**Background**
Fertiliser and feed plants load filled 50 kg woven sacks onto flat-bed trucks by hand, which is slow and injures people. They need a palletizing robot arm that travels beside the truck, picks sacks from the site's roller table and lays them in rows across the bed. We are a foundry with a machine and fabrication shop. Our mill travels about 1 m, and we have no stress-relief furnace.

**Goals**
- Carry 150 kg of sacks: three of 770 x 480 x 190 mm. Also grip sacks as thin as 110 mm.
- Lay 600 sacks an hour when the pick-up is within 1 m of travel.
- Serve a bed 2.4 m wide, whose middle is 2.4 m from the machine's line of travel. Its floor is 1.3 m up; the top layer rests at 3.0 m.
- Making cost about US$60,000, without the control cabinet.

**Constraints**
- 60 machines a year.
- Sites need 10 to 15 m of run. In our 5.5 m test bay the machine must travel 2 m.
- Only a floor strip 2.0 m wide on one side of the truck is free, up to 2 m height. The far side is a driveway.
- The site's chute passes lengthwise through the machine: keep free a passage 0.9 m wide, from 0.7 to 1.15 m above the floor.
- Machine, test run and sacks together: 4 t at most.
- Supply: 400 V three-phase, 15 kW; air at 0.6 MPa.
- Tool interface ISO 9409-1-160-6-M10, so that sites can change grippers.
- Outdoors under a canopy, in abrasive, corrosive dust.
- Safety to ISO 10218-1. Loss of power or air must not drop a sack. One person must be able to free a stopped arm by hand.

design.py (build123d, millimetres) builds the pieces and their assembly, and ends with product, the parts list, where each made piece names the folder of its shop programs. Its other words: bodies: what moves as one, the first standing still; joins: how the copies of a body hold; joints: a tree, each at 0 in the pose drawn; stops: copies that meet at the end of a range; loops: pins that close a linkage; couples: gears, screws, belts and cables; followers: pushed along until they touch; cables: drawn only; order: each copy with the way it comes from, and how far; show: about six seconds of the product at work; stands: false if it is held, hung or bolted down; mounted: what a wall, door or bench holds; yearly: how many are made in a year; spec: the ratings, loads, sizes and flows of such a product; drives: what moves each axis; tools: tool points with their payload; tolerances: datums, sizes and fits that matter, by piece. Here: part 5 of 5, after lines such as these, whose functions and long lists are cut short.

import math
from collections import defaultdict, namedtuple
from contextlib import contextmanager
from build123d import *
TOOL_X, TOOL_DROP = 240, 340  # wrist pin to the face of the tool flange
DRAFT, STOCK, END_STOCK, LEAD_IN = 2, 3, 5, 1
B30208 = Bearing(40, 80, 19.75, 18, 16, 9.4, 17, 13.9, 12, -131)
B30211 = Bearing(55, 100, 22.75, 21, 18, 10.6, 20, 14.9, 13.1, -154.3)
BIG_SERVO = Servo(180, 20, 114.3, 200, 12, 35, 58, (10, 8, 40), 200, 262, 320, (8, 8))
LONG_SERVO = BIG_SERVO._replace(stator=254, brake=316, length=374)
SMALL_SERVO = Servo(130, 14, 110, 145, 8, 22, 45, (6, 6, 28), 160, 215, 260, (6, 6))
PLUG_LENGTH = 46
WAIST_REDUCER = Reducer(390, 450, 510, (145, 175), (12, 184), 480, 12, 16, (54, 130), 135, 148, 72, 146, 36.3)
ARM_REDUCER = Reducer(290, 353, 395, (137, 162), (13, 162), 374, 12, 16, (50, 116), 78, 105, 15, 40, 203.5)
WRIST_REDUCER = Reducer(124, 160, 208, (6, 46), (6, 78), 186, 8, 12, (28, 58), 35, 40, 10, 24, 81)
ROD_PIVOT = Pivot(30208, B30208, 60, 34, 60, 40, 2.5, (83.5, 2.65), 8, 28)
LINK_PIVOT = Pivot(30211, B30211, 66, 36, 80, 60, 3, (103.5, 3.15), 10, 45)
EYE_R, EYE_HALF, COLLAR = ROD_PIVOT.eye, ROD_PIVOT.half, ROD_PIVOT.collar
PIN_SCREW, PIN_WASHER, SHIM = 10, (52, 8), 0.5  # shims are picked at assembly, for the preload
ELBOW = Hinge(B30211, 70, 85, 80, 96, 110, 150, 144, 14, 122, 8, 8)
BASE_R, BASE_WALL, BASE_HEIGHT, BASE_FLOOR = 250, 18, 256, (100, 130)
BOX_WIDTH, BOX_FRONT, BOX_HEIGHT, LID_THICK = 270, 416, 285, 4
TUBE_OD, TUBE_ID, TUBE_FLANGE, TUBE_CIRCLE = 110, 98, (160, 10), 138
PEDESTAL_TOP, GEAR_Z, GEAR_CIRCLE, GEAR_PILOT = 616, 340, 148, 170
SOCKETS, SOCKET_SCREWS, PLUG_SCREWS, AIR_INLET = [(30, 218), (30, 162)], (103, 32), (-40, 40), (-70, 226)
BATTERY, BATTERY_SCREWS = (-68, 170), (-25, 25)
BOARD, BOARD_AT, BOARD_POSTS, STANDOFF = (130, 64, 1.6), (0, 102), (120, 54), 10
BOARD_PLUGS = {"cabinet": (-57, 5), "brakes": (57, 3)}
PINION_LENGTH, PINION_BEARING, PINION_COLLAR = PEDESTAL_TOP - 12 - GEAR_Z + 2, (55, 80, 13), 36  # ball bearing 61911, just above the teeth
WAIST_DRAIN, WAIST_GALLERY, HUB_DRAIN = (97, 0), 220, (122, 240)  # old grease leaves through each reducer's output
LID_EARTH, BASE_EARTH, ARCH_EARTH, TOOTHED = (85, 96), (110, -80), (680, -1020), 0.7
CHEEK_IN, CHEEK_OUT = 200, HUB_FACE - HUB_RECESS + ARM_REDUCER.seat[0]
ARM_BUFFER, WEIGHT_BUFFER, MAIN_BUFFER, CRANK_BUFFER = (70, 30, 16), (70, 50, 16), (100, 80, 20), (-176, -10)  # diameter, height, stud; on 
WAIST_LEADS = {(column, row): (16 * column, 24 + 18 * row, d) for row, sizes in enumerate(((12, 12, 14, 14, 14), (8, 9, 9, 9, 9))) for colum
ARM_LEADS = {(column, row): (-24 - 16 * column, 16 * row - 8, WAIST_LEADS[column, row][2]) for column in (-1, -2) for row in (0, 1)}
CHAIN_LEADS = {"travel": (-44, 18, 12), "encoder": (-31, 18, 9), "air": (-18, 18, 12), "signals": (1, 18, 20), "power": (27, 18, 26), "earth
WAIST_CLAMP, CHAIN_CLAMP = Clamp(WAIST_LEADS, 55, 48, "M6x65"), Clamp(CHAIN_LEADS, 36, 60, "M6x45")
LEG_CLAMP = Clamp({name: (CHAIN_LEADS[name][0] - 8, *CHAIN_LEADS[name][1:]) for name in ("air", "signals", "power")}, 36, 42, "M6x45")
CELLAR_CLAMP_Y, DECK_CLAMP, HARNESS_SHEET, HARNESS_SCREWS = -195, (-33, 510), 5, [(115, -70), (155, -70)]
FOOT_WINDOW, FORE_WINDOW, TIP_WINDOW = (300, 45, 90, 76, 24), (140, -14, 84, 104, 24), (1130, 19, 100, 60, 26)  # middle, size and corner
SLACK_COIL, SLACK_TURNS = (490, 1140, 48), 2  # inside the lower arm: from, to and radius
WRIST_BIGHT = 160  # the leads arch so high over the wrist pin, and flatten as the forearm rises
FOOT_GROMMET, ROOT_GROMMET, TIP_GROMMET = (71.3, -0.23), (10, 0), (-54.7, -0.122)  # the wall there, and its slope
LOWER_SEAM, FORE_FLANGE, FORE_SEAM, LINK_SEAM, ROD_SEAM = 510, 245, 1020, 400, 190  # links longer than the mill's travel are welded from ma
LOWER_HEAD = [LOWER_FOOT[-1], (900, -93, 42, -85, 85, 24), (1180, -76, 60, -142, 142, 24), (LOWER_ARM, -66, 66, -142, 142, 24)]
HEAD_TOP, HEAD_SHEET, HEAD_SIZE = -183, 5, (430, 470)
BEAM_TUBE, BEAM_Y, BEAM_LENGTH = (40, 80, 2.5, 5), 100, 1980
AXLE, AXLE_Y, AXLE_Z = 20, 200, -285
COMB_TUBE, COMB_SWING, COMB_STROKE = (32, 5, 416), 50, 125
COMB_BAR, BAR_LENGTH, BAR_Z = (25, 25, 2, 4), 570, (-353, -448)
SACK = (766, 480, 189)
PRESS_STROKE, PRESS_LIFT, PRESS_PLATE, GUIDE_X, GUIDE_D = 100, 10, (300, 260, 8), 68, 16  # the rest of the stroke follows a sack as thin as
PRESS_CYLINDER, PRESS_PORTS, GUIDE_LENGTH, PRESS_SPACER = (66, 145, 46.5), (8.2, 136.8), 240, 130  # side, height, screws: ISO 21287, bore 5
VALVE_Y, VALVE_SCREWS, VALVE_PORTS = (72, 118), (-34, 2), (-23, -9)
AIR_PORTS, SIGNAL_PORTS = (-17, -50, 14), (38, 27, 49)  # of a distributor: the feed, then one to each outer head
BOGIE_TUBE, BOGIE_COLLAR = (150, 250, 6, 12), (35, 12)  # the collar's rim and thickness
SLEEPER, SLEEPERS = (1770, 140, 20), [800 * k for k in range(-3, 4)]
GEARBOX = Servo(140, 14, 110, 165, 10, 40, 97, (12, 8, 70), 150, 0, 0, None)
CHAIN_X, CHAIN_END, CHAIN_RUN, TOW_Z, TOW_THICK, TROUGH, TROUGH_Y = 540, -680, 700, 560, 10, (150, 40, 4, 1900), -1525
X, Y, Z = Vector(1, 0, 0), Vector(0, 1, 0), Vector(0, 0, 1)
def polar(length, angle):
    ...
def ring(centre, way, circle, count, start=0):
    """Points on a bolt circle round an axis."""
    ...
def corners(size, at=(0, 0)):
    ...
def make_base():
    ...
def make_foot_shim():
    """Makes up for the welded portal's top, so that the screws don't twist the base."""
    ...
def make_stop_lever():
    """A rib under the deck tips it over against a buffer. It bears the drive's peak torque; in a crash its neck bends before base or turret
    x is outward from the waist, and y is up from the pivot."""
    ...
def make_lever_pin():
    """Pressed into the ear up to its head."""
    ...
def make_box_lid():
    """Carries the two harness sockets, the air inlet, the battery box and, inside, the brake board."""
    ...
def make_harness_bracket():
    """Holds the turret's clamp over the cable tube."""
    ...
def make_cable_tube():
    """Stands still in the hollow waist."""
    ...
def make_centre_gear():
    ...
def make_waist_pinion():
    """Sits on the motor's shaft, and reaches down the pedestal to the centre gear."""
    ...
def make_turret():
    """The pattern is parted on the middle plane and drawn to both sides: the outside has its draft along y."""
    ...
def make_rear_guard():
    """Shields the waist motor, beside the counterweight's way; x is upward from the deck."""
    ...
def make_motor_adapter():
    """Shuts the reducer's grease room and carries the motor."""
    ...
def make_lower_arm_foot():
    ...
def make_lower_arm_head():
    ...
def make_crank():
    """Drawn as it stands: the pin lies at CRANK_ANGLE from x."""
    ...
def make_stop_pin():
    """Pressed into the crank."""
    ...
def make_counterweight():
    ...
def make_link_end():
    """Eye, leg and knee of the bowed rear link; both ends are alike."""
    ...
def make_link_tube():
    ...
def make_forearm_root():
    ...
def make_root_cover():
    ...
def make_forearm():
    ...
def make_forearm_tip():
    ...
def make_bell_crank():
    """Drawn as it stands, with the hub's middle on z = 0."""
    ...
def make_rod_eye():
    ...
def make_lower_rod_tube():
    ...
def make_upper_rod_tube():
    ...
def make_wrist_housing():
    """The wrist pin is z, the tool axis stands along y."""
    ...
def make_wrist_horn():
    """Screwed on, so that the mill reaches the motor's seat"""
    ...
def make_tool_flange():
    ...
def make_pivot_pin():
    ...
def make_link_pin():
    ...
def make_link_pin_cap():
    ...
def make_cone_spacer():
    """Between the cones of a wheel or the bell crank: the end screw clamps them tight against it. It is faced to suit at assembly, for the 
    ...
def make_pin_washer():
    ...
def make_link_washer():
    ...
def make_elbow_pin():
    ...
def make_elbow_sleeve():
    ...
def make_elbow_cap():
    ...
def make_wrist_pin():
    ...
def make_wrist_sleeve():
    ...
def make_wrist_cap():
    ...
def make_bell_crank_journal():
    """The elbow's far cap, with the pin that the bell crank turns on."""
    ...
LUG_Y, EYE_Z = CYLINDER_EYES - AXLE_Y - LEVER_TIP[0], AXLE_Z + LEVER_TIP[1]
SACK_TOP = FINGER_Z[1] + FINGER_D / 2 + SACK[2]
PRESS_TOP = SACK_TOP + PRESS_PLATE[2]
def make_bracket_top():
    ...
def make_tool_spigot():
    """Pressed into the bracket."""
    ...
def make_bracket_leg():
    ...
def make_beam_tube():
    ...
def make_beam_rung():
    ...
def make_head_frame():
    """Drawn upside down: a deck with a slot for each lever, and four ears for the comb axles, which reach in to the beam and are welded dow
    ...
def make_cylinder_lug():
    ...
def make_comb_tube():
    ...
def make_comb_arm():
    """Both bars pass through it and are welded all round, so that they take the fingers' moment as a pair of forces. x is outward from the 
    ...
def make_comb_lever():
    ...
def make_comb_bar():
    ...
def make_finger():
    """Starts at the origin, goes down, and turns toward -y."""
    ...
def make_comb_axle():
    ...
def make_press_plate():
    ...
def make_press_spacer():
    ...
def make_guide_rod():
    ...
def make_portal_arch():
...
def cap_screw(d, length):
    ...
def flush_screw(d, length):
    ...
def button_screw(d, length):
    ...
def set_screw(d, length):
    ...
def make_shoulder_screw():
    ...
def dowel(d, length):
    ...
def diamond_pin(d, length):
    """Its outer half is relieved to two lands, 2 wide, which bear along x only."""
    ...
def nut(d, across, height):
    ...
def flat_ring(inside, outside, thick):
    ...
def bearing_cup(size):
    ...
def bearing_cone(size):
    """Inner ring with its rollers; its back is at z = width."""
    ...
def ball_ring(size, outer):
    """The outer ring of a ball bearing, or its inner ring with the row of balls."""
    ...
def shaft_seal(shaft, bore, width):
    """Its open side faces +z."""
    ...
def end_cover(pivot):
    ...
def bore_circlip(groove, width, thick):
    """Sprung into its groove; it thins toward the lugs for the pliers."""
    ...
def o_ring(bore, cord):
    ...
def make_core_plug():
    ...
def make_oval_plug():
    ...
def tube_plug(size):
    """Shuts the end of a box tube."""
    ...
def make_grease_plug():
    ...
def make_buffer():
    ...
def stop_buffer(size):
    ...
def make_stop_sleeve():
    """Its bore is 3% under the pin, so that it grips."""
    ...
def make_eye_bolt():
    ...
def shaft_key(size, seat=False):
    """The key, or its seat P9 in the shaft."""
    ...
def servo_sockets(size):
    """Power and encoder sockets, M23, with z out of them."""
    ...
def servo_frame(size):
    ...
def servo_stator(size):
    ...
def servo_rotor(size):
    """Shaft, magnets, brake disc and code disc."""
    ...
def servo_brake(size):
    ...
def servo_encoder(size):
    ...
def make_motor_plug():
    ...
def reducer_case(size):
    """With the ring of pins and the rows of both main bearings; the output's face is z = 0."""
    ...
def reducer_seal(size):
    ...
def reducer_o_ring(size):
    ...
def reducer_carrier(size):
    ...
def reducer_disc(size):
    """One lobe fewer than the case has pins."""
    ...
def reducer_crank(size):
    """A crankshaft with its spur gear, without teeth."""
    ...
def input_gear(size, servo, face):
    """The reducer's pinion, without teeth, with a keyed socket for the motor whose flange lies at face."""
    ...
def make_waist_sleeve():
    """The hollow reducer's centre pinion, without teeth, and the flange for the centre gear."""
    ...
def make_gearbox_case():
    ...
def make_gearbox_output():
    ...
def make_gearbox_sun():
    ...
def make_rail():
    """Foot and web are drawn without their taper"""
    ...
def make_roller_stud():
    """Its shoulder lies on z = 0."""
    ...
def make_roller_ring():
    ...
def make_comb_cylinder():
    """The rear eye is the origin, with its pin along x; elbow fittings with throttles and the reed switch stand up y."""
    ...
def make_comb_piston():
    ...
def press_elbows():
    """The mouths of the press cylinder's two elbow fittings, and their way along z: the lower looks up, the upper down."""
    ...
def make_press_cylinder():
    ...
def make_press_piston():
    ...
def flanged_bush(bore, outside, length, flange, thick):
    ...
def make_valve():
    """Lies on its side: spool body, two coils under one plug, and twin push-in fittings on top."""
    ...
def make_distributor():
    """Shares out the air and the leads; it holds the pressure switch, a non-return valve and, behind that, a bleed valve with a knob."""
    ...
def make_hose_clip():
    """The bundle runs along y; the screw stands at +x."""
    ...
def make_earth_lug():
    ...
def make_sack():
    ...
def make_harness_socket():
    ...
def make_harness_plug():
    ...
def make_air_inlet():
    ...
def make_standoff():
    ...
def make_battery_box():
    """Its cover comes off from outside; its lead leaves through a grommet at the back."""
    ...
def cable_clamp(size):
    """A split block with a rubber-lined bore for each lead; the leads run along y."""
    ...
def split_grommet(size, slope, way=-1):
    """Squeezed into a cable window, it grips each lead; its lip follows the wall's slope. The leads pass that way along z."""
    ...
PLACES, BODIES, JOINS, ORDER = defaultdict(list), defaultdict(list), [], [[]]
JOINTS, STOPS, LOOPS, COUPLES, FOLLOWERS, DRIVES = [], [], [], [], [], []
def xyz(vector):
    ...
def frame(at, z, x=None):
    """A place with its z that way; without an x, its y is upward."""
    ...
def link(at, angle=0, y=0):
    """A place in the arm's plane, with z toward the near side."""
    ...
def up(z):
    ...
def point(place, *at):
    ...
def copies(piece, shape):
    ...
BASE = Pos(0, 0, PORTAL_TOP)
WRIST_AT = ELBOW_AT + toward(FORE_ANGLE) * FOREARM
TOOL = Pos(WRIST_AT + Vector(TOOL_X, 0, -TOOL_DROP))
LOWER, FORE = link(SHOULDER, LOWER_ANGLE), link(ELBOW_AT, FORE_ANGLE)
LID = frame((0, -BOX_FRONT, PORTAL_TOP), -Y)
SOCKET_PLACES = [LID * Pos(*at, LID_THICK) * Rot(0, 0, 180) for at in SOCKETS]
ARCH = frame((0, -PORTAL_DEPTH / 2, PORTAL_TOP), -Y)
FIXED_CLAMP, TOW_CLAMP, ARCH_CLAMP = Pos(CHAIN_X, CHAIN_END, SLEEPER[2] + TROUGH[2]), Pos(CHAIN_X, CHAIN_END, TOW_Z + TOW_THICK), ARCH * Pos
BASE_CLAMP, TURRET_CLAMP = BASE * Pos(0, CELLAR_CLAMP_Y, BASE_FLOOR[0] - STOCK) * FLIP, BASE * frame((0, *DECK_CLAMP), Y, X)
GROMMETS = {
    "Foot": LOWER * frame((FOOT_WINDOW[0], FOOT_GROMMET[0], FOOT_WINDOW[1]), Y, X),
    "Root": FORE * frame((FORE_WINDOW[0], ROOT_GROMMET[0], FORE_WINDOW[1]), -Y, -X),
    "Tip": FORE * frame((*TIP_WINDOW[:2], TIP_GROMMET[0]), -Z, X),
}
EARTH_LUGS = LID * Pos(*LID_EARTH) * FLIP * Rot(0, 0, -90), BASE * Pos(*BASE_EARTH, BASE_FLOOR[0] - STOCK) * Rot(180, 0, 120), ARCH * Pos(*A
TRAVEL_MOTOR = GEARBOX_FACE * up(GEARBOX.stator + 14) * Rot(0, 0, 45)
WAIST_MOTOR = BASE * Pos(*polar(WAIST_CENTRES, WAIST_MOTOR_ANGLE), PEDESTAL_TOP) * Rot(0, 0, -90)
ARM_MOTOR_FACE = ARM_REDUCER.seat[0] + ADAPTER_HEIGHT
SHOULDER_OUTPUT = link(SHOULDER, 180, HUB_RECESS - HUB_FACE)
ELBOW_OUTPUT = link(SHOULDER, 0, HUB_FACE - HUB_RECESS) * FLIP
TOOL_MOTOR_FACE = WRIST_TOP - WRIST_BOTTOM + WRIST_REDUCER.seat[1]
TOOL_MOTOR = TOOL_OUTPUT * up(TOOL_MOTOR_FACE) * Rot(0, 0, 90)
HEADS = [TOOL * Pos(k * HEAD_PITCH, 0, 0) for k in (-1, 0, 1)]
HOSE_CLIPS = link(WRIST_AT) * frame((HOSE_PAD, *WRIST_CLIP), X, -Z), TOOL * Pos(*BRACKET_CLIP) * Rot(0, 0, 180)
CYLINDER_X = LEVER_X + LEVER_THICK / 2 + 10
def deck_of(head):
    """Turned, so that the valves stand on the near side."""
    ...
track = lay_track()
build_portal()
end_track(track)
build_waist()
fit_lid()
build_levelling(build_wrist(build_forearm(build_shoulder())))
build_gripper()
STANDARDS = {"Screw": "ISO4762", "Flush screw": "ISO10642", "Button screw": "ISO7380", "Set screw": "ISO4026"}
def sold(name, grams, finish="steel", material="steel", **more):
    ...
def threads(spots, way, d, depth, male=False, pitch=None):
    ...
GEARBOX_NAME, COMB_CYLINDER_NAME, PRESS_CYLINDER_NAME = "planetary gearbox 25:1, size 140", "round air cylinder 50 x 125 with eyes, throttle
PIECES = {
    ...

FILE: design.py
    "Press cylinder": sold(PRESS_CYLINDER_NAME, 900, "dark grey paint", "aluminium", threads=threads(corners(PRESS_CYLINDER[2:] * 2), Z, 8, 17)),

    "Press piston": sold(PRESS_CYLINDER_NAME, 210, "chrome", threads=threads([(0, 0, PRESS_TOP + PRESS_SPACER - HEAD_TOP)], Z, 10, 16)),
    "Axle bush": sold("flanged plain bush 20 x 23 x 21.5", 18, "bronze", "bronze"),
    "Guide bush": sold("flanged plain bush 16 x 18 x 17", 8, "bronze", "bronze"),
    "Valve": sold("5/2 double solenoid valve G1/4, bistable, 24 V 2 x 3 W, with twin fittings and silencers", 260, "black plastic", "aluminium"),
    "Distributor": sold("air and signal distributor with non-return valve, bleed valve and pressure switch, 24 V", 270, "black plastic", "aluminium"),
    "Sack": sold("filled woven sack, 50 kg", 50000, "#e6b422 plastic", "PP", prop=True),
    **{name: {"bought": f"{standard} {name.split()[-1]}"} for name in PLACES for kind, standard in STANDARDS.items() if name.startswith(f"{kind} M")},
}
PIECES["Waist reducer input"]["threads"] = threads(ring((0, 0, GEAR_Z - BASE_FLOOR[1] + 4), Z, GEAR_CIRCLE, 8), -Z, 8, 13)
PIECES["Wrist reducer carrier"]["threads"] += threads([(0, 0, 0)], Z, 10, 12, pitch=1)
for kind, size, face in (("Arm", BIG_SERVO, ARM_MOTOR_FACE), ("Wrist", SMALL_SERVO, TOOL_MOTOR_FACE)):
    PIECES[f"{kind} reducer input"]["threads"] = threads([(-0.8 * size.shaft, 0, face - 24)], X, size.grub[0], 0.3 * size.shaft)


# ======================================================================== Cables and hoses
# Supply rails, from the cabinet, which stands apart and is left out. Its leads run unbroken through the drag chain to their plugs.
#   400 V three-phase, 32 A: five servo drives, behind two contactors
#   24 V, 10 A: brakes (3 x 1.0 A, 2 x 0.6 A) and twelve valve coils (0.13 A each); 5 V, 0.2 A from each drive: its encoder
#   Air, 0.6 MPa, filtered, by a lockable dump valve: hose d 12 to the middle head, d 8 on to the outer ones, d 6 to valves and cylinders; 10 litres a stroke of the combs
# Stop button and the door of the site's fence, two channels, category 1: the drives brake, the holding brakes close, and then torque and contactors go off
# Waist and elbow motors: drives 1 and 3, 17 A rated and 42 A peak; shoulder: drive 2, 21 A and 56 A; 4 x 4 mm2 and a brake pair each, d 14, by socket 1
# Tool motor: drive 4, 6 A and 18 A; 4 x 1.5 mm2 and a brake pair, d 12, by socket 1 and through both arms
# Travel motor: drive 5, 6 A and 18 A; the same cable, straight from the chain
# Each drive trips on its motor's current or thermistor; the cabinet has a breaker on each rail
# Earth: the fourth core of each motor's cable, and a wire of 6 mm2 to a screw of its own on portal, base and lid
# Brakes: one 24 V relay output of the cabinet each. Those of the arm pass the brake board, where a 36 V suppressor lets each close at once.
#   By hand: a fused 24 V battery of 7 Ah in the cabinet feeds the trigger of a hand-held box on a lead of 20 m, and from it five buttons, each of which leads to one brake, beside its relay.
#   So a brake lifts only while both its button and the trigger are held, and no single stuck contact lifts it.
# Encoders: each to its drive, 3 twisted pairs, d 9, by socket 2. The battery box on the lid keeps the arm's count of turns; the travel's is in the cabinet.
# Valves, reed switches and pressure switches: cabinet's outputs and inputs, 25 cores, d 8, by socket 2 to the distributors
# The valves stay as they are without current, and the non-return valves keep the air in: a stop or a burst feed moves no comb and drops no sack.
#   For work on the gripper, the knob on each distributor bleeds its head. The motors need no fan.
# Leads are clamped on both sides of every joint. Where they cross it they lie in a braided sleeve, which isn't drawn
#   Between the grommets of lower arm and forearm each lead is 1245 long or more; drawn taut, the stretched elbow takes 1140.
CABLES = []
HOSE, CORD, EARTH = "dark grey plastic", "black rubber", "green plastic"
COIL_TURNS, COIL_Z = 5, (70, 8)  # round the tool flange: a turn of the tool tightens or opens the coil by one


def via(body, place, at, way):
    return [body, xyz(point(place, *at)), xyz((point(place, *way) - place.position).normalized())]


def cable(d, *points, finish=CORD):
    CABLES.append({"d": d, "finish": finish, "through": list(points)})


def into_plug(body, motor, size, k, lead=40):
    """The last two points of a motor's power (0) or encoder (1) cable."""
    face = motor * servo_sockets(size)[k].location
    return [via(body, face, (0, 0, PLUG_LENGTH + back), -Z) for back in (lead, 0)]


def clamped(body, place, lead, way=Y, half=10):
    """In and out of a clamp."""
    return [via(body, place, Vector(lead[0], 0, lead[1]) + way * along, way) for along in (-half, half)]


def through_the_chain(lead):
    """From the fixed end round the bend, which rolls on at half the portal's speed."""
    r = (TOW_CLAMP.position.Z - FIXED_CLAMP.position.Z) / 2
    x, z = lead[:2]
    bend = [via("track", FIXED_CLAMP, (x, -CHAIN_RUN, z), -Y), via("portal", TOW_CLAMP, (x, -CHAIN_RUN - r, z - r), Z), via("portal", TOW_CLAMP, (x, -CHAIN_RUN, z), Y)]
    return [via("track", FIXED_CLAMP, (x, -10, z), -Y), *bend, via("portal", TOW_CLAMP, (x, -10, z), Y)]


def from_the_cabinet(name):
    lead = CHAIN_LEADS[name]
    start = via("track", FIXED_CLAMP, (lead[0], TROUGH_Y + TROUGH[3] / 2 - CHAIN_END, lead[1]), -Y)
    return [start, *through_the_chain(lead), via("portal", TOW_CLAMP, (lead[0], 10, lead[1]), Y)]


def up_the_waist(column, row):
    """From a socket or the air inlet to the turret's clamp: power runs in row 0, signals in row 1. The bight under the base gives them half a metre to twist in."""
    lead, (across, height) = WAIST_LEADS[column, row], SOCKETS[row]
    x, side, level = lead[0], DECK_CLAMP[0] + lead[1], BASE_FLOOR[0] - STOCK - lead[1]
    if (column, row) == (-2, 0):
        points = [((AIR_INLET[0], 18 - BOX_FRONT, AIR_INLET[1]), Y), ((AIR_INLET[0], -335, 170), -Z)]
    else:
        points = [((across + x, 18 - BOX_FRONT, height), Y), ((across + x, -315 - 22 * row, 135 - 20 * row), -Z)]
    bight = [((x, -134 - side, 5), -Z), ((x, -67, -67 - side), Y), ((x, side, 5), Z), ((x, side, 200), Z)]
    points = [via("portal", BASE, *p) for p in (*points, ((x, -255, level), Y))] + clamped("portal", BASE_CLAMP, lead, -Y) + [via("portal", BASE, *p) for p in bight]
    return points + clamped("turret", TURRET_CLAMP, lead, -Y)


def slack_coil(a, b):
    """One of four leads that wind side by side round the lower arm's middle; the coil swells from their place (a, b) in the bundle, and closes again."""
    (low, high, r), count, least = SLACK_COIL, 4 * SLACK_TURNS, math.hypot(a, b)
    middle = Y * sum(LOWER_HEAD[1][1:3]) / 2
    swell = lambda n: least + (r - least) * min(1, n / 2, (count - n) / 2)
    spots = [middle + Vector(low + (high - low) * n / count, *polar(swell(n), math.degrees(math.atan2(b, a)) + 90 * n)) for n in range(count + 1)]
    bent = lambda way: Vector(way.X, 1.5 * way.Y, 1.5 * way.Z)
    return [(spots[0], X), *[(at, bent(after - before)) for before, at, after in zip(spots, spots[1:], spots[2:])], (spots[-1], (1, 0.1, 0))]


def through_the_arm(column, row):
    """From the turret to the forearm's tip. The shoulder's slack is a bight behind the hub; the elbow's is a loose coil in the lower arm, which draws out as the arm stretches."""
    a, across, _ = ARM_LEADS[column, row]
    b = -across
    gripped = lambda name, body, way: [via(body, GROMMETS[name], (-way * a, across, z), Z * way) for z in (-22, 6)[::way]]
    turret = [((30 - a, -28 - b, 645), (0.2, -0.3, 1)), ((-12 - a, -55 - b, 800), (-0.2, 0, 1))]
    bight = [((-10, 318 + a, 55 + b), X), ((215 + a, 235 + a, 55 + b), (1, -0.9, 0))]
    lower = [((380 + a, a - 52, 30 + b), (1, 0, -0.3)), *slack_coil(a, b)]
    fore = [((FORE_FLANGE, 102 + a, b), X), ((700, 68 + a, b), X), ((FORE_SEAM - 60, 36 + b, 16 - a), X), ((1075, 22 + b, 16 - a), X)]
    points = [via("turret", BASE, *p) for p in turret] + [via("lower arm", LOWER, *p) for p in bight] + gripped("Foot", "lower arm", -1) + [via("lower arm", LOWER, *p) for p in lower]
    return points + gripped("Root", "forearm", -1) + [via("forearm", FORE, *p) for p in fore] + gripped("Tip", "forearm", 1)


def round_the_flange(r):
    """The upper half of the coil stays with the wrist, the lower half turns with the gripper."""
    count = 5 * COIL_TURNS
    entry = via("wrist", TOOL * Rot(0, 0, 24), (r + 20, 0, COIL_Z[0] + 12), (-0.3, 1, -0.5))
    return [entry] + [via("wrist" if n < count / 2 else "gripper", TOOL * Rot(0, 0, 72 * n), (r, 0, COIL_Z[0] + (COIL_Z[1] - COIL_Z[0]) * n / count), Y) for n in range(1, count + 1)]


def wire_the_portal():
    lid = lambda at, way: via("portal", LID, at, way)
    for side in (-1, 1):
        cable(20, *through_the_chain((side * CHAIN_CLAMP.screws, 18)), finish="black plastic")
    ends = {"power": [via("portal", SOCKET_PLACES[0], (-68, 0, 54), X)], "signals": [via("portal", SOCKET_PLACES[1], (-68, 0, 54), X)], "air": [lid((20, 130, 105), (-1, 0.4, 0)), lid((*AIR_INLET, 30), -Z)]}
    for name, (x, out, d) in LEG_CLAMP.leads.items():
        leg = [via("portal", ARCH_CLAMP, (x - 25, -300, 70), (0.2, 1, -0.2)), *clamped("portal", ARCH_CLAMP, (x, out)), via("portal", BASE, (350 + x, -470 - 25 * (name == "air"), x - 20), (-0.5, 0, 1))]
        cable(d, *from_the_cabinet(name), *leg, *ends[name], finish=HOSE if name == "air" else CORD)
    for k, name in enumerate(("travel", "encoder")):
        over = [via("portal", Location(), *p) for p in (((430 + 14 * k, -250, 550 + 25 * k), (-0.3, 1, -0.2)), ((315 - 55 * k, 165, 400 + 25 * k), (0, 0.2, -1)))]
        cable(CHAIN_LEADS[name][2], *from_the_cabinet(name), *over, into_plug("portal", TRAVEL_MOTOR, SMALL_SERVO, k)[1])
    plugs = {name: (BOARD_AT[0] - x, BOARD_AT[1] + y, -19) for name, (x, y) in BOARD_PLUGS.items()}
    for k, name in enumerate(("cabinet", "brakes"), 1):
        x = plugs[name][0]
        cable(5, lid(plugs[name], -Z), lid((x + 10 * k - 10, 150, -52), Y), lid((SOCKETS[0][0] + 0.5 * x, SOCKETS[0][1] - 10 + 7 * k, -18), Z))
    cable(4, lid((*BATTERY, -3), -Z), lid((SOCKETS[1][0] - 37, SOCKETS[1][1] + 10, -18), Z))
    on_lid, on_base, on_arch = [via("portal", lug, (26.5, 0, TOOTHED + 3.35), way) for lug, way in zip(EARTH_LUGS, (X, X, -X))]
    cable(4, on_lid, lid((LID_EARTH[0], 185, -35), Y), lid((SOCKETS[0][0] + 37, SOCKETS[0][1] - 10, -18), Z), finish=EARTH)
    cable(4, on_base, via("portal", BASE, (76, -185, 70), (-0.2, -1, -0.3)), via("portal", BASE, (56, -250, 62), -Y), via("portal", BASE, (80, -320, 125), Z), lid((SOCKETS[0][0] + 37, SOCKETS[0][1] + 10, -18), Z), finish=EARTH)
    cable(4, *from_the_cabinet("earth"), via("portal", ARCH, (ARCH_EARTH[0] - 15, ARCH_EARTH[1] - 130, 45), (0.3, 1, -0.3)), on_arch, finish=EARTH)


def wire_the_arm():
    wrist, hub = link(WRIST_AT), deck_of(HEADS[1])
    for k, d in enumerate((14, 9)):
        cable(d, *up_the_waist(0, k), via("turret", BASE, (75 + 20 * k, -115, 630), (0.4, -0.6, 0.7)), via("turret", BASE, (100 + 10 * k, -160, 730 + 50 * k), Z), into_plug("turret", WAIST_MOTOR, BIG_SERVO, k)[1])
        for column, side, output, size in ((2, -1, SHOULDER_OUTPUT, LONG_SERVO), (1, 1, ELBOW_OUTPUT, BIG_SERVO)):
            over = via("turret", BASE, (120, side * 50 + 18 * k - 9, 610 - 16 * column), (1, side * 0.8, 0))
            cheek = via("turret", BASE, (213, side * (CHEEK_IN + 25), 615 - 22 * k), Y * side)
            cable(d, *up_the_waist(column, k), over, cheek, *into_plug("turret", output * up(ARM_MOTOR_FACE), size, k))
    for k, d in enumerate((12, 9)):
        over = via("wrist", wrist, (-45, WRIST_BIGHT + 35 + 30 * k, -115), (1, 0, 0.3))
        cable(d, *up_the_waist(-1, k), *through_the_arm(-1, k), over, *into_plug("wrist", TOOL_MOTOR, SMALL_SERVO, k, 25))
    for k, (d, finish, port) in enumerate(((12, HOSE, AIR_PORTS[0]), (8, CORD, SIGNAL_PORTS[0]))):
        beside = [((-45, WRIST_BIGHT + 12 * k, -135), X), ((TOOL_X - 20, 20 + 13 * k, -88), (1, -0.2, 0)), ((TOOL_X + 148 + 10 * k, -70, -35), (0.3, -1, 0.5))]
        clips = [via(body, place, (0, 0, 8.8 + 10 * k) if body == "wrist" else (4 - 10 * k, 0, 12.8), -Y) for body, place in zip(("wrist", "gripper"), HOSE_CLIPS)]
        down = [via("gripper", TOOL, (130 + 12 * k, 185, -30), (-0.5, 0, -1)), via("gripper", hub, (port, -130, 120 - 14 * k), Y), via("gripper", hub, (port, -VALVE_Y[0], 32), -Z)]
        cable(d, *up_the_waist(-2, k), *through_the_arm(-2, k), *[via("wrist", wrist, *p) for p in beside], clips[0], *round_the_flange(132 + 11 * k), clips[1], *down, finish=finish)


def pipe_the_gripper():
    hub = deck_of(HEADS[1])
    for k, (d, finish, ports) in enumerate(((8, HOSE, AIR_PORTS), (6, CORD, SIGNAL_PORTS))):
        for head, side, port in ((HEADS[0], 1, ports[2]), (HEADS[2], -1, ports[1])):
            deck, x = deck_of(head), ports[1]
            passing = [via("gripper", hub, (side * reach, 10 * k - 52, 92), X * side) for reach in (110, 260)]
            cable(d, via("gripper", hub, (port, -VALVE_Y[0], 32), Z), *passing, via("gripper", deck, (x - 110 * side, -VALVE_Y[0], 92), X * side), via("gripper", deck, (x, -VALVE_Y[0], 32), -Z), finish=finish)
    for n, head in enumerate(HEADS, 1):
        deck = deck_of(head)
        on = lambda at, way: via("gripper", deck, at, way)

        def to_cylinder(d, start, height, m, at, finish):
            end = via(f"cylinder {2 * n - 1 + m}", head * Rot(0, 0, 180 * m) * frame((-CYLINDER_X, -LUG_Y, EYE_Z), Y), at, -Y)
            way = Vector(end[1]) - point(deck, *start)
            arch = point(deck, *start[:2], height) + Vector(way.X / 2, way.Y / 3)  # round the press cylinder
            cable(d, on(start, Z), on((*start[:2], 80), Z), via("gripper", Location(), arch, (way.X, way.Y, 0)), end, finish=finish)

        for k, (y, port) in enumerate(zip(VALVE_Y, VALVE_PORTS)):
            cable(6, on((-60, -VALVE_Y[0] + 10 - 20 * k, 10), -X), on((-88 - 10 * k, -35, 10), Y), on((-88 - 10 * k, y - 30, 10), Y), on((-60, y, 10), X), finish=HOSE)
            cable(5, on((56, -VALVE_Y[0] + 10 - 20 * k, 10), X), on((88 + 9 * k, -30, 25), Y), on((88 + 9 * k, y - 35, 30), Y), on((53, y, 31), -X))
            over = on((12, 70, 74), (0, -1, 0.2)) if k else on((-45, 78, 68), -Y)
            mouth, way = press_elbows()[k]
            cable(6, on((port, VALVE_Y[1], 32), Z), over, on(mouth, -Z * way), finish=HOSE)
            for m in (0, 1):
                to_cylinder(6, (port, VALVE_Y[0] + 12 * m - 6, 32), 124 + 8 * k, m, (0, 45, (36, 230)[k]), HOSE)
            to_cylinder(3, (SIGNAL_PORTS[0] + 8 * k, -VALVE_Y[0] - 12, 20), 116, k, (0, 33, 195), CORD)


wire_the_portal()
wire_the_arm()
pipe_the_gripper()

SHOW = [
    {"move": {"shoulder": -10, "elbow": 20, "waist": 90, "tool": -180}, "seconds": 1.7},
    {"move": {"shoulder": -35, "elbow": -15}, "seconds": 0.7},
    {"move": {"shoulder": -10, "elbow": 20}, "seconds": 0.7},
    {"move": {"waist": 0, "tool": 0, "travel": 700}, "seconds": 2.1},
    {"move": {"shoulder": -42, "elbow": -12}, "seconds": 0.8},
    {"move": {**{f"open {n}": COMB_STROKE for n in range(1, 7)}, **{f"lift {n}": PRESS_LIFT for n in (1, 2, 3)}}, "seconds": 0.7},
    {"move": {f"drop {n}": 300 for n in (1, 2, 3)}, "seconds": 0.3},
]

if __name__ == "__main__":
    assembly = Compound(children=[
        *copies("Sleeper", make_sleeper()),  # Sleeper
        *copies("Rail", make_rail()),  # Rail
        *copies("Rail head", make_rail_head()),  # Rail head
        *copies("Rail clip", make_rail_clip()),  # Rail clip
        *copies("Rack bar", make_rack_bar()),  # Rack bar
        *copies("Rack", make_rack()),  # Rack
        *copies("Chain trough", make_chain_trough()),  # Chain trough
        *copies("Chain clamp", cable_clamp(CHAIN_CLAMP)),  # Chain clamp
        *copies("Leg clamp", cable_clamp(LEG_CLAMP)),  # Leg clamp
        *copies("Waist clamp", cable_clamp(WAIST_CLAMP)),  # Waist clamp
        *copies("Portal arch", make_portal_arch()),  # Portal arch
        *copies("Tied arch", make_tied_arch()),  # Tied arch
        *copies("Corner diaphragm", make_corner_diaphragm()),  # Corner diaphragm
        *copies("Knee diaphragm", make_knee_diaphragm()),  # Knee diaphragm
        *copies("Leg lining", make_leg_lining()),  # Leg lining
        *copies("Portal side", make_portal_side()),  # Portal side
        *copies("Portal lining", make_portal_lining()),  # Portal lining
        *copies("Portal ceiling", make_portal_ceiling()),  # Portal ceiling
        *copies("Portal top", make_portal_top()),  # Portal top
        *copies("Bogie tube", make_bogie_tube()),  # Bogie tube
        *copies("Bogie collar", make_bogie_collar()),  # Bogie collar
        *copies("Bogie pad", make_bogie_pad()),  # Bogie pad
        *copies("Tow bracket", make_tow_bracket()),  # Tow bracket
        *copies("Drive pad", make_drive_pad()),  # Drive pad
        *copies("Carrier top", make_carrier_top()),  # Carrier top
        *copies("Wheel carrier", make_wheel_carrier()),  # Wheel carrier
        *copies("Wheel axle", make_wheel_axle()),  # Wheel axle
        *copies("Wheel sleeve", make_wheel_sleeve()),  # Wheel sleeve
        *copies("Carrier shim", make_carrier_shim()),  # Carrier shim
        *copies("Bogie plug", tube_plug(BOGIE_TUBE)),  # Bogie plug
        *copies("Plain wheel", make_plain_wheel()),  # Plain wheel
        *copies("Circlip 80", bore_circlip(ROD_PIVOT.groove[0], 7, ROD_PIVOT.circlip)),  # Circlip 80
        *copies("Bearing 30208 cup", bearing_cup(B30208)),  # Bearing 30208 cup
        *copies("Bearing 30208 cone", bearing_cone(B30208)),  # Bearing 30208 cone
        *copies("Cone spacer", make_cone_spacer()),  # Cone spacer
        *copies("Seal 60", shaft_seal(COLLAR, B30208.od, ROD_PIVOT.seal)),  # Seal 60
        *copies("Pivot pin", make_pivot_pin()),  # Pivot pin
        *copies("Shim 28", flat_ring(28, 39.9, SHIM)),  # Shim 28
        *copies("Pin washer", make_pin_washer()),  # Pin washer
        *copies("End cover 80", end_cover(ROD_PIVOT)),  # End cover 80
        *copies("Guide wheel", make_guide_wheel()),  # Guide wheel
        *copies("Drive plate", make_drive_plate()),  # Drive plate
        *copies("Pinion guard", make_pinion_guard()),  # Pinion guard
        *copies("Washer M16", flat_ring(17, 30, 3)),  # Washer M16
        *copies("Gearbox case", make_gearbox_case()),  # Gearbox case
        *copies("Gearbox output", make_gearbox_output()),  # Gearbox output
        *copies("Gearbox sun", make_gearbox_sun()),  # Gearbox sun
        *copies("Key 12x70", shaft_key(GEARBOX)),  # Key 12x70
        *copies("Travel pinion", make_travel_pinion()),  # Travel pinion
        *copies("Small motor frame", servo_frame(SMALL_SERVO)),  # Small motor frame
        *copies("Small motor stator", servo_stator(SMALL_SERVO)),  # Small motor stator
        *copies("Small motor rotor", servo_rotor(SMALL_SERVO)),  # Small motor rotor
        *copies("Small motor brake", servo_brake(SMALL_SERVO)),  # Small motor brake
        *copies("Small motor encoder", servo_encoder(SMALL_SERVO)),  # Small motor encoder
        *copies("Key 6x28", shaft_key(SMALL_SERVO)),  # Key 6x28
        *copies("Motor plug", make_motor_plug()),  # Motor plug
        *copies("Toothed washer", flat_ring(6.4, 11, TOOTHED)),  # Toothed washer
        *copies("Earth lug", make_earth_lug()),  # Earth lug
        *copies("Rail hook", make_rail_hook()),  # Rail hook
        *copies("Roller stud", make_roller_stud()),  # Roller stud
        *copies("Roller ring", make_roller_ring()),  # Roller ring
        *copies("Nut M16", nut(16, 24, 8)),  # Nut M16
        *copies("End stop", make_end_stop()),  # End stop
        *copies("Buffer", make_buffer()),  # Buffer
        *copies("Turret", make_turret()),  # Turret
        *copies("Rear guard", make_rear_guard()),  # Rear guard
        *copies("Arm buffer", stop_buffer(ARM_BUFFER)),  # Arm buffer
        *copies("Weight buffer", stop_buffer(WEIGHT_BUFFER)),  # Weight buffer
        *copies("Main buffer", stop_buffer(MAIN_BUFFER)),  # Main buffer
        *copies("Eye bolt", make_eye_bolt()),  # Eye bolt
        *copies("Harness bracket", make_harness_bracket()),  # Harness bracket
        *copies("Grease plug", make_grease_plug()),  # Grease plug
        *copies("Seal 110", shaft_seal(TUBE_OD, TUBE_OD + 20, 12)),  # Seal 110
        *copies("Waist reducer input", make_waist_sleeve()),  # Waist reducer input
        *copies("Waist reducer crank", reducer_crank(WAIST_REDUCER)),  # Waist reducer crank
        *copies("Waist reducer case", reducer_case(WAIST_REDUCER)),  # Waist reducer case
        *copies("Waist reducer carrier", reducer_carrier(WAIST_REDUCER)),  # Waist reducer carrier
        *copies("Waist reducer disc", reducer_disc(WAIST_REDUCER)),  # Waist reducer disc
        *copies("Waist reducer seal", reducer_seal(WAIST_REDUCER)),  # Waist reducer seal
        *copies("Waist reducer O-ring", reducer_o_ring(WAIST_REDUCER)),  # Waist reducer O-ring
        *copies("Centre gear", make_centre_gear()),  # Centre gear
        *copies("Base", make_base()),  # Base
        *copies("Foot shim", make_foot_shim()),  # Foot shim
        *copies("Stop lever", make_stop_lever()),  # Stop lever
        *copies("Lever pin", make_lever_pin()),  # Lever pin
        *copies("O-ring 220x3", o_ring(WAIST_GALLERY, 3)),  # O-ring 220x3
        *copies("O-ring 110x3", o_ring(110, 3)),  # O-ring 110x3
        *copies("Cable tube", make_cable_tube()),  # Cable tube
        *copies("Large motor frame", servo_frame(BIG_SERVO)),  # Large motor frame

        *copies("Large motor stator", servo_stator(BIG_SERVO)),  # Large motor stator
        *copies("Large motor rotor", servo_rotor(BIG_SERVO)),  # Large motor rotor
        *copies("Large motor brake", servo_brake(BIG_SERVO)),  # Large motor brake
        *copies("Large motor encoder", servo_encoder(BIG_SERVO)),  # Large motor encoder
        *copies("Key 10x40", shaft_key(BIG_SERVO)),  # Key 10x40
        *copies("O-ring 119x2", o_ring(119, 2)),  # O-ring 119x2
        *copies("Waist pinion", make_waist_pinion()),  # Waist pinion
        *copies("Bearing 61911 outer ring", ball_ring(PINION_BEARING, True)),  # Bearing 61911 outer ring
        *copies("Bearing 61911 inner ring", ball_ring(PINION_BEARING, False)),  # Bearing 61911 inner ring
        *copies("Box lid", make_box_lid()),  # Box lid
        *copies("Harness socket", make_harness_socket()),  # Harness socket
        *copies("Air inlet", make_air_inlet()),  # Air inlet
        *copies("Nut M20", nut(20, 30, 10)),  # Nut M20
        *copies("Nut M6", nut(6, 10, 5.2)),  # Nut M6
        *copies("Battery box", make_battery_box()),  # Battery box
        *copies("Standoff", make_standoff()),  # Standoff
        *copies("Brake board", make_brake_board()),  # Brake board
        *copies("Harness plug", make_harness_plug()),  # Harness plug
        *copies("Lower rod tube", make_lower_rod_tube()),  # Lower rod tube
        *copies("Rod eye", make_rod_eye()),  # Rod eye
        *copies("Lower arm foot", make_lower_arm_foot()),  # Lower arm foot
        *copies("Lower arm head", make_lower_arm_head()),  # Lower arm head
        *copies("Core plug", make_core_plug()),  # Core plug
        *copies("Foot grommet", split_grommet(FOOT_WINDOW, FOOT_GROMMET[1])),  # Foot grommet
        *copies("Root grommet", split_grommet(FORE_WINDOW, ROOT_GROMMET[1])),  # Root grommet
        *copies("Tip grommet", split_grommet(TIP_WINDOW, TIP_GROMMET[1], 1)),  # Tip grommet
        *copies("O-ring 12x2", o_ring(12, 2)),  # O-ring 12x2
        *copies("Crank", make_crank()),  # Crank
        *copies("Oval plug", make_oval_plug()),  # Oval plug
        *copies("Button screw M10x16", button_screw(10, 16)),  # Button screw M10x16
        *copies("Stop pin", make_stop_pin()),  # Stop pin
        *copies("Stop sleeve", make_stop_sleeve()),  # Stop sleeve
        *copies("Arm reducer crank", reducer_crank(ARM_REDUCER)),  # Arm reducer crank
        *copies("Arm reducer case", reducer_case(ARM_REDUCER)),  # Arm reducer case
        *copies("Arm reducer carrier", reducer_carrier(ARM_REDUCER)),  # Arm reducer carrier
        *copies("Arm reducer disc", reducer_disc(ARM_REDUCER)),  # Arm reducer disc
        *copies("Arm reducer seal", reducer_seal(ARM_REDUCER)),  # Arm reducer seal
        *copies("Arm reducer O-ring", reducer_o_ring(ARM_REDUCER)),  # Arm reducer O-ring
        *copies("O-ring 395x3", o_ring(395, 3)),  # O-ring 395x3
        *copies("Motor adapter", make_motor_adapter()),  # Motor adapter
        *copies("Long motor frame", servo_frame(LONG_SERVO)),  # Long motor frame
        *copies("Long motor stator", servo_stator(LONG_SERVO)),  # Long motor stator
        *copies("Long motor rotor", servo_rotor(LONG_SERVO)),  # Long motor rotor
        *copies("Long motor brake", servo_brake(LONG_SERVO)),  # Long motor brake
        *copies("Long motor encoder", servo_encoder(LONG_SERVO)),  # Long motor encoder
        *copies("Arm reducer input", input_gear(ARM_REDUCER, BIG_SERVO, ARM_MOTOR_FACE)),  # Arm reducer input
        *copies("Forearm root", make_forearm_root()),  # Forearm root
        *copies("Root cover", make_root_cover()),  # Root cover
        *copies("Dowel 10", dowel(10, 30)),  # Dowel 10
        *copies("Diamond pin 10", diamond_pin(10, 30)),  # Diamond pin 10
        *copies("Elbow pin", make_elbow_pin()),  # Elbow pin
        *copies("Seal 80", shaft_seal(ELBOW.sleeve, B30211.od, LINK_PIVOT.seal)),  # Seal 80
        *copies("Elbow sleeve", make_elbow_sleeve()),  # Elbow sleeve
        *copies("Bearing 30211 cup", bearing_cup(B30211)),  # Bearing 30211 cup
        *copies("Bearing 30211 cone", bearing_cone(B30211)),  # Bearing 30211 cone
        *copies("Elbow shim", flat_ring(80, 99.9, SHIM)),  # Elbow shim
        *copies("Elbow cap", make_elbow_cap()),  # Elbow cap
        *copies("Bell crank journal", make_bell_crank_journal()),  # Bell crank journal
        *copies("Forearm", make_forearm()),  # Forearm
        *copies("Forearm tip", make_forearm_tip()),  # Forearm tip
        *copies("Link tube", make_link_tube()),  # Link tube
        *copies("Link end", make_link_end()),  # Link end
        *copies("Circlip 100", bore_circlip(LINK_PIVOT.groove[0], 8.4, LINK_PIVOT.circlip)),  # Circlip 100
        *copies("Link pin", make_link_pin()),  # Link pin
        *copies("Shim 45", flat_ring(45, 54.9, SHIM)),  # Shim 45
        *copies("Link washer", make_link_washer()),  # Link washer
        *copies("End cover 100", end_cover(LINK_PIVOT)),  # End cover 100
        *copies("Link pin cap", make_link_pin_cap()),  # Link pin cap
        *copies("Counterweight", make_counterweight()),  # Counterweight
        *copies("Wrist housing", make_wrist_housing()),  # Wrist housing
        *copies("Wrist reducer crank", reducer_crank(WRIST_REDUCER)),  # Wrist reducer crank
        *copies("Wrist reducer case", reducer_case(WRIST_REDUCER)),  # Wrist reducer case
        *copies("Wrist reducer carrier", reducer_carrier(WRIST_REDUCER)),  # Wrist reducer carrier
        *copies("Wrist reducer disc", reducer_disc(WRIST_REDUCER)),  # Wrist reducer disc
        *copies("Wrist reducer seal", reducer_seal(WRIST_REDUCER)),  # Wrist reducer seal
        *copies("Wrist reducer O-ring", reducer_o_ring(WRIST_REDUCER)),  # Wrist reducer O-ring
        *copies("Tool flange", make_tool_flange()),  # Tool flange
        *copies("O-ring 115x2", o_ring(115, 2)),  # O-ring 115x2
        *copies("Wrist reducer input", input_gear(WRIST_REDUCER, SMALL_SERVO, TOOL_MOTOR_FACE)),  # Wrist reducer input
        *copies("Hose clip", make_hose_clip()),  # Hose clip
        *copies("Dowel 16", dowel(16, 40)),  # Dowel 16
        *copies("Wrist pin", make_wrist_pin()),  # Wrist pin
        *copies("Wrist sleeve", make_wrist_sleeve()),  # Wrist sleeve
        *copies("Wrist shim", flat_ring(63, 79.9, SHIM)),  # Wrist shim
        *copies("Wrist cap", make_wrist_cap()),  # Wrist cap
        *copies("Wrist horn", make_wrist_horn()),  # Wrist horn
        *copies("Upper rod tube", make_upper_rod_tube()),  # Upper rod tube
        *copies("Bell crank", make_bell_crank()),  # Bell crank
        *copies("Beam tube", make_beam_tube()),  # Beam tube
        *copies("Beam rung", make_beam_rung()),  # Beam rung
        *copies("Head frame", make_head_frame()),  # Head frame
        *copies("Cylinder lug", make_cylinder_lug()),  # Cylinder lug
        *copies("Bracket leg", make_bracket_leg()),  # Bracket leg
        *copies("Bracket top", make_bracket_top()),  # Bracket top
        *copies("Tool spigot", make_tool_spigot()),  # Tool spigot
        *copies("Bar plug", tube_plug(COMB_BAR)),  # Bar plug
        *copies("Beam plug", tube_plug(BEAM_TUBE)),  # Beam plug
        *copies("Guide bush", flanged_bush(GUIDE_D, GUIDE_D + 2, 17, 24, 1)),  # Guide bush
        *copies("Press cylinder", make_press_cylinder()),  # Press cylinder
        *copies("Press piston", make_press_piston()),  # Press piston
        *copies("Press plate", make_press_plate()),  # Press plate
        *copies("Press spacer", make_press_spacer()),  # Press spacer
        *copies("Guide rod", make_guide_rod()),  # Guide rod
        *copies("Valve", make_valve()),  # Valve
        *copies("Distributor", make_distributor()),  # Distributor
        *copies("Comb tube", make_comb_tube()),  # Comb tube
        *copies("Comb lever", make_comb_lever()),  # Comb lever
        *copies("Comb arm", make_comb_arm()),  # Comb arm
        *copies("Comb bar", make_comb_bar()),  # Comb bar
        *copies("Finger", make_finger()),  # Finger
        *copies("Axle bush", flanged_bush(AXLE, AXLE + 3, 21.5, 30, 1.5)),  # Axle bush
        *copies("Comb axle", make_comb_axle()),  # Comb axle
        *copies("Comb cylinder", make_comb_cylinder()),  # Comb cylinder
        *copies("Comb piston", make_comb_piston()),  # Comb piston
        *copies("Shoulder screw", make_shoulder_screw()),  # Shoulder screw
        *copies("Sack", make_sack()),  # Sack
        *copies("Button screw M5x10", button_screw(5, 10)),  # Button screw M5x10
        *copies("Button screw M6x12", button_screw(6, 12)),  # Button screw M6x12
        *copies("Flush screw M6x20", flush_screw(6, 20)),  # Flush screw M6x20
        *copies("Flush screw M8x20", flush_screw(8, 20)),  # Flush screw M8x20
        *copies("Flush screw M8x30", flush_screw(8, 30)),  # Flush screw M8x30
        *copies("Flush screw M10x25", flush_screw(10, 25)),  # Flush screw M10x25
        *copies("Flush screw M10x45", flush_screw(10, 45)),  # Flush screw M10x45
        *copies("Flush screw M10x150", flush_screw(10, 150)),  # Flush screw M10x150
        *copies("Screw M3x6", cap_screw(3, 6)),  # Screw M3x6
        *copies("Screw M3x8", cap_screw(3, 8)),  # Screw M3x8
        *copies("Screw M4x8", cap_screw(4, 8)),  # Screw M4x8
        *copies("Screw M4x25", cap_screw(4, 25)),  # Screw M4x25
        *copies("Screw M5x60", cap_screw(5, 60)),  # Screw M5x60
        *copies("Screw M6x10", cap_screw(6, 10)),  # Screw M6x10
        *copies("Screw M6x16", cap_screw(6, 16)),  # Screw M6x16
        *copies("Screw M6x45", cap_screw(6, 45)),  # Screw M6x45
        *copies("Screw M6x65", cap_screw(6, 65)),  # Screw M6x65
        *copies("Screw M8x20", cap_screw(8, 20)),  # Screw M8x20
        *copies("Screw M8x25", cap_screw(8, 25)),  # Screw M8x25
        *copies("Screw M8x30", cap_screw(8, 30)),  # Screw M8x30
        *copies("Screw M8x40", cap_screw(8, 40)),  # Screw M8x40
        *copies("Screw M8x45", cap_screw(8, 45)),  # Screw M8x45
        *copies("Screw M10x25", cap_screw(10, 25)),  # Screw M10x25
        *copies("Screw M10x30", cap_screw(10, 30)),  # Screw M10x30
        *copies("Screw M10x50", cap_screw(10, 50)),  # Screw M10x50
        *copies("Screw M12x35", cap_screw(12, 35)),  # Screw M12x35
        *copies("Screw M12x40", cap_screw(12, 40)),  # Screw M12x40
        *copies("Screw M12x50", cap_screw(12, 50)),  # Screw M12x50
        *copies("Screw M16x35", cap_screw(16, 35)),  # Screw M16x35
        *copies("Screw M16x45", cap_screw(16, 45)),  # Screw M16x45
        *copies("Screw M16x55", cap_screw(16, 55)),  # Screw M16x55
        *copies("Screw M16x60", cap_screw(16, 60)),  # Screw M16x60
        *copies("Screw M16x70", cap_screw(16, 70)),  # Screw M16x70
        *copies("Screw M16x160", cap_screw(16, 160)),  # Screw M16x160
        *copies("Screw M20x55", cap_screw(20, 55)),  # Screw M20x55
        *copies("Set screw M6x6", set_screw(6, 6)),  # Set screw M6x6
        *copies("Set screw M8x8", set_screw(8, 8)),  # Set screw M8x8
    ])

product = {
    "name": "Truck-loading sack palletizer",
    "yearly": 60,
    "pieces": PIECES,
    "bodies": dict(BODIES),
    "joins": JOINS,
    "joints": JOINTS,
    "stops": STOPS,
    "loops": LOOPS,
    "couples": COUPLES,
    "followers": FOLLOWERS,
    "drives": DRIVES,
    "tools": [{"on": "Head frame-2", "at": xyz(point(TOOL, 0, 0, SACK_TOP - SACK[2] / 2)), "payload_kg": 150}],
    "cables": CABLES,
    "tolerances": {"together": [["Wrist housing", "Wrist horn"]]},
    "order": ORDER[0],
    "show": SHOW,
    "stands": False,
    "mounted": [f"Sleeper-{n + 1}" for n in range(len(SLEEPERS))],
    "spec": {"grams": 2950000, "volts": 400, "watts": 15000},
}
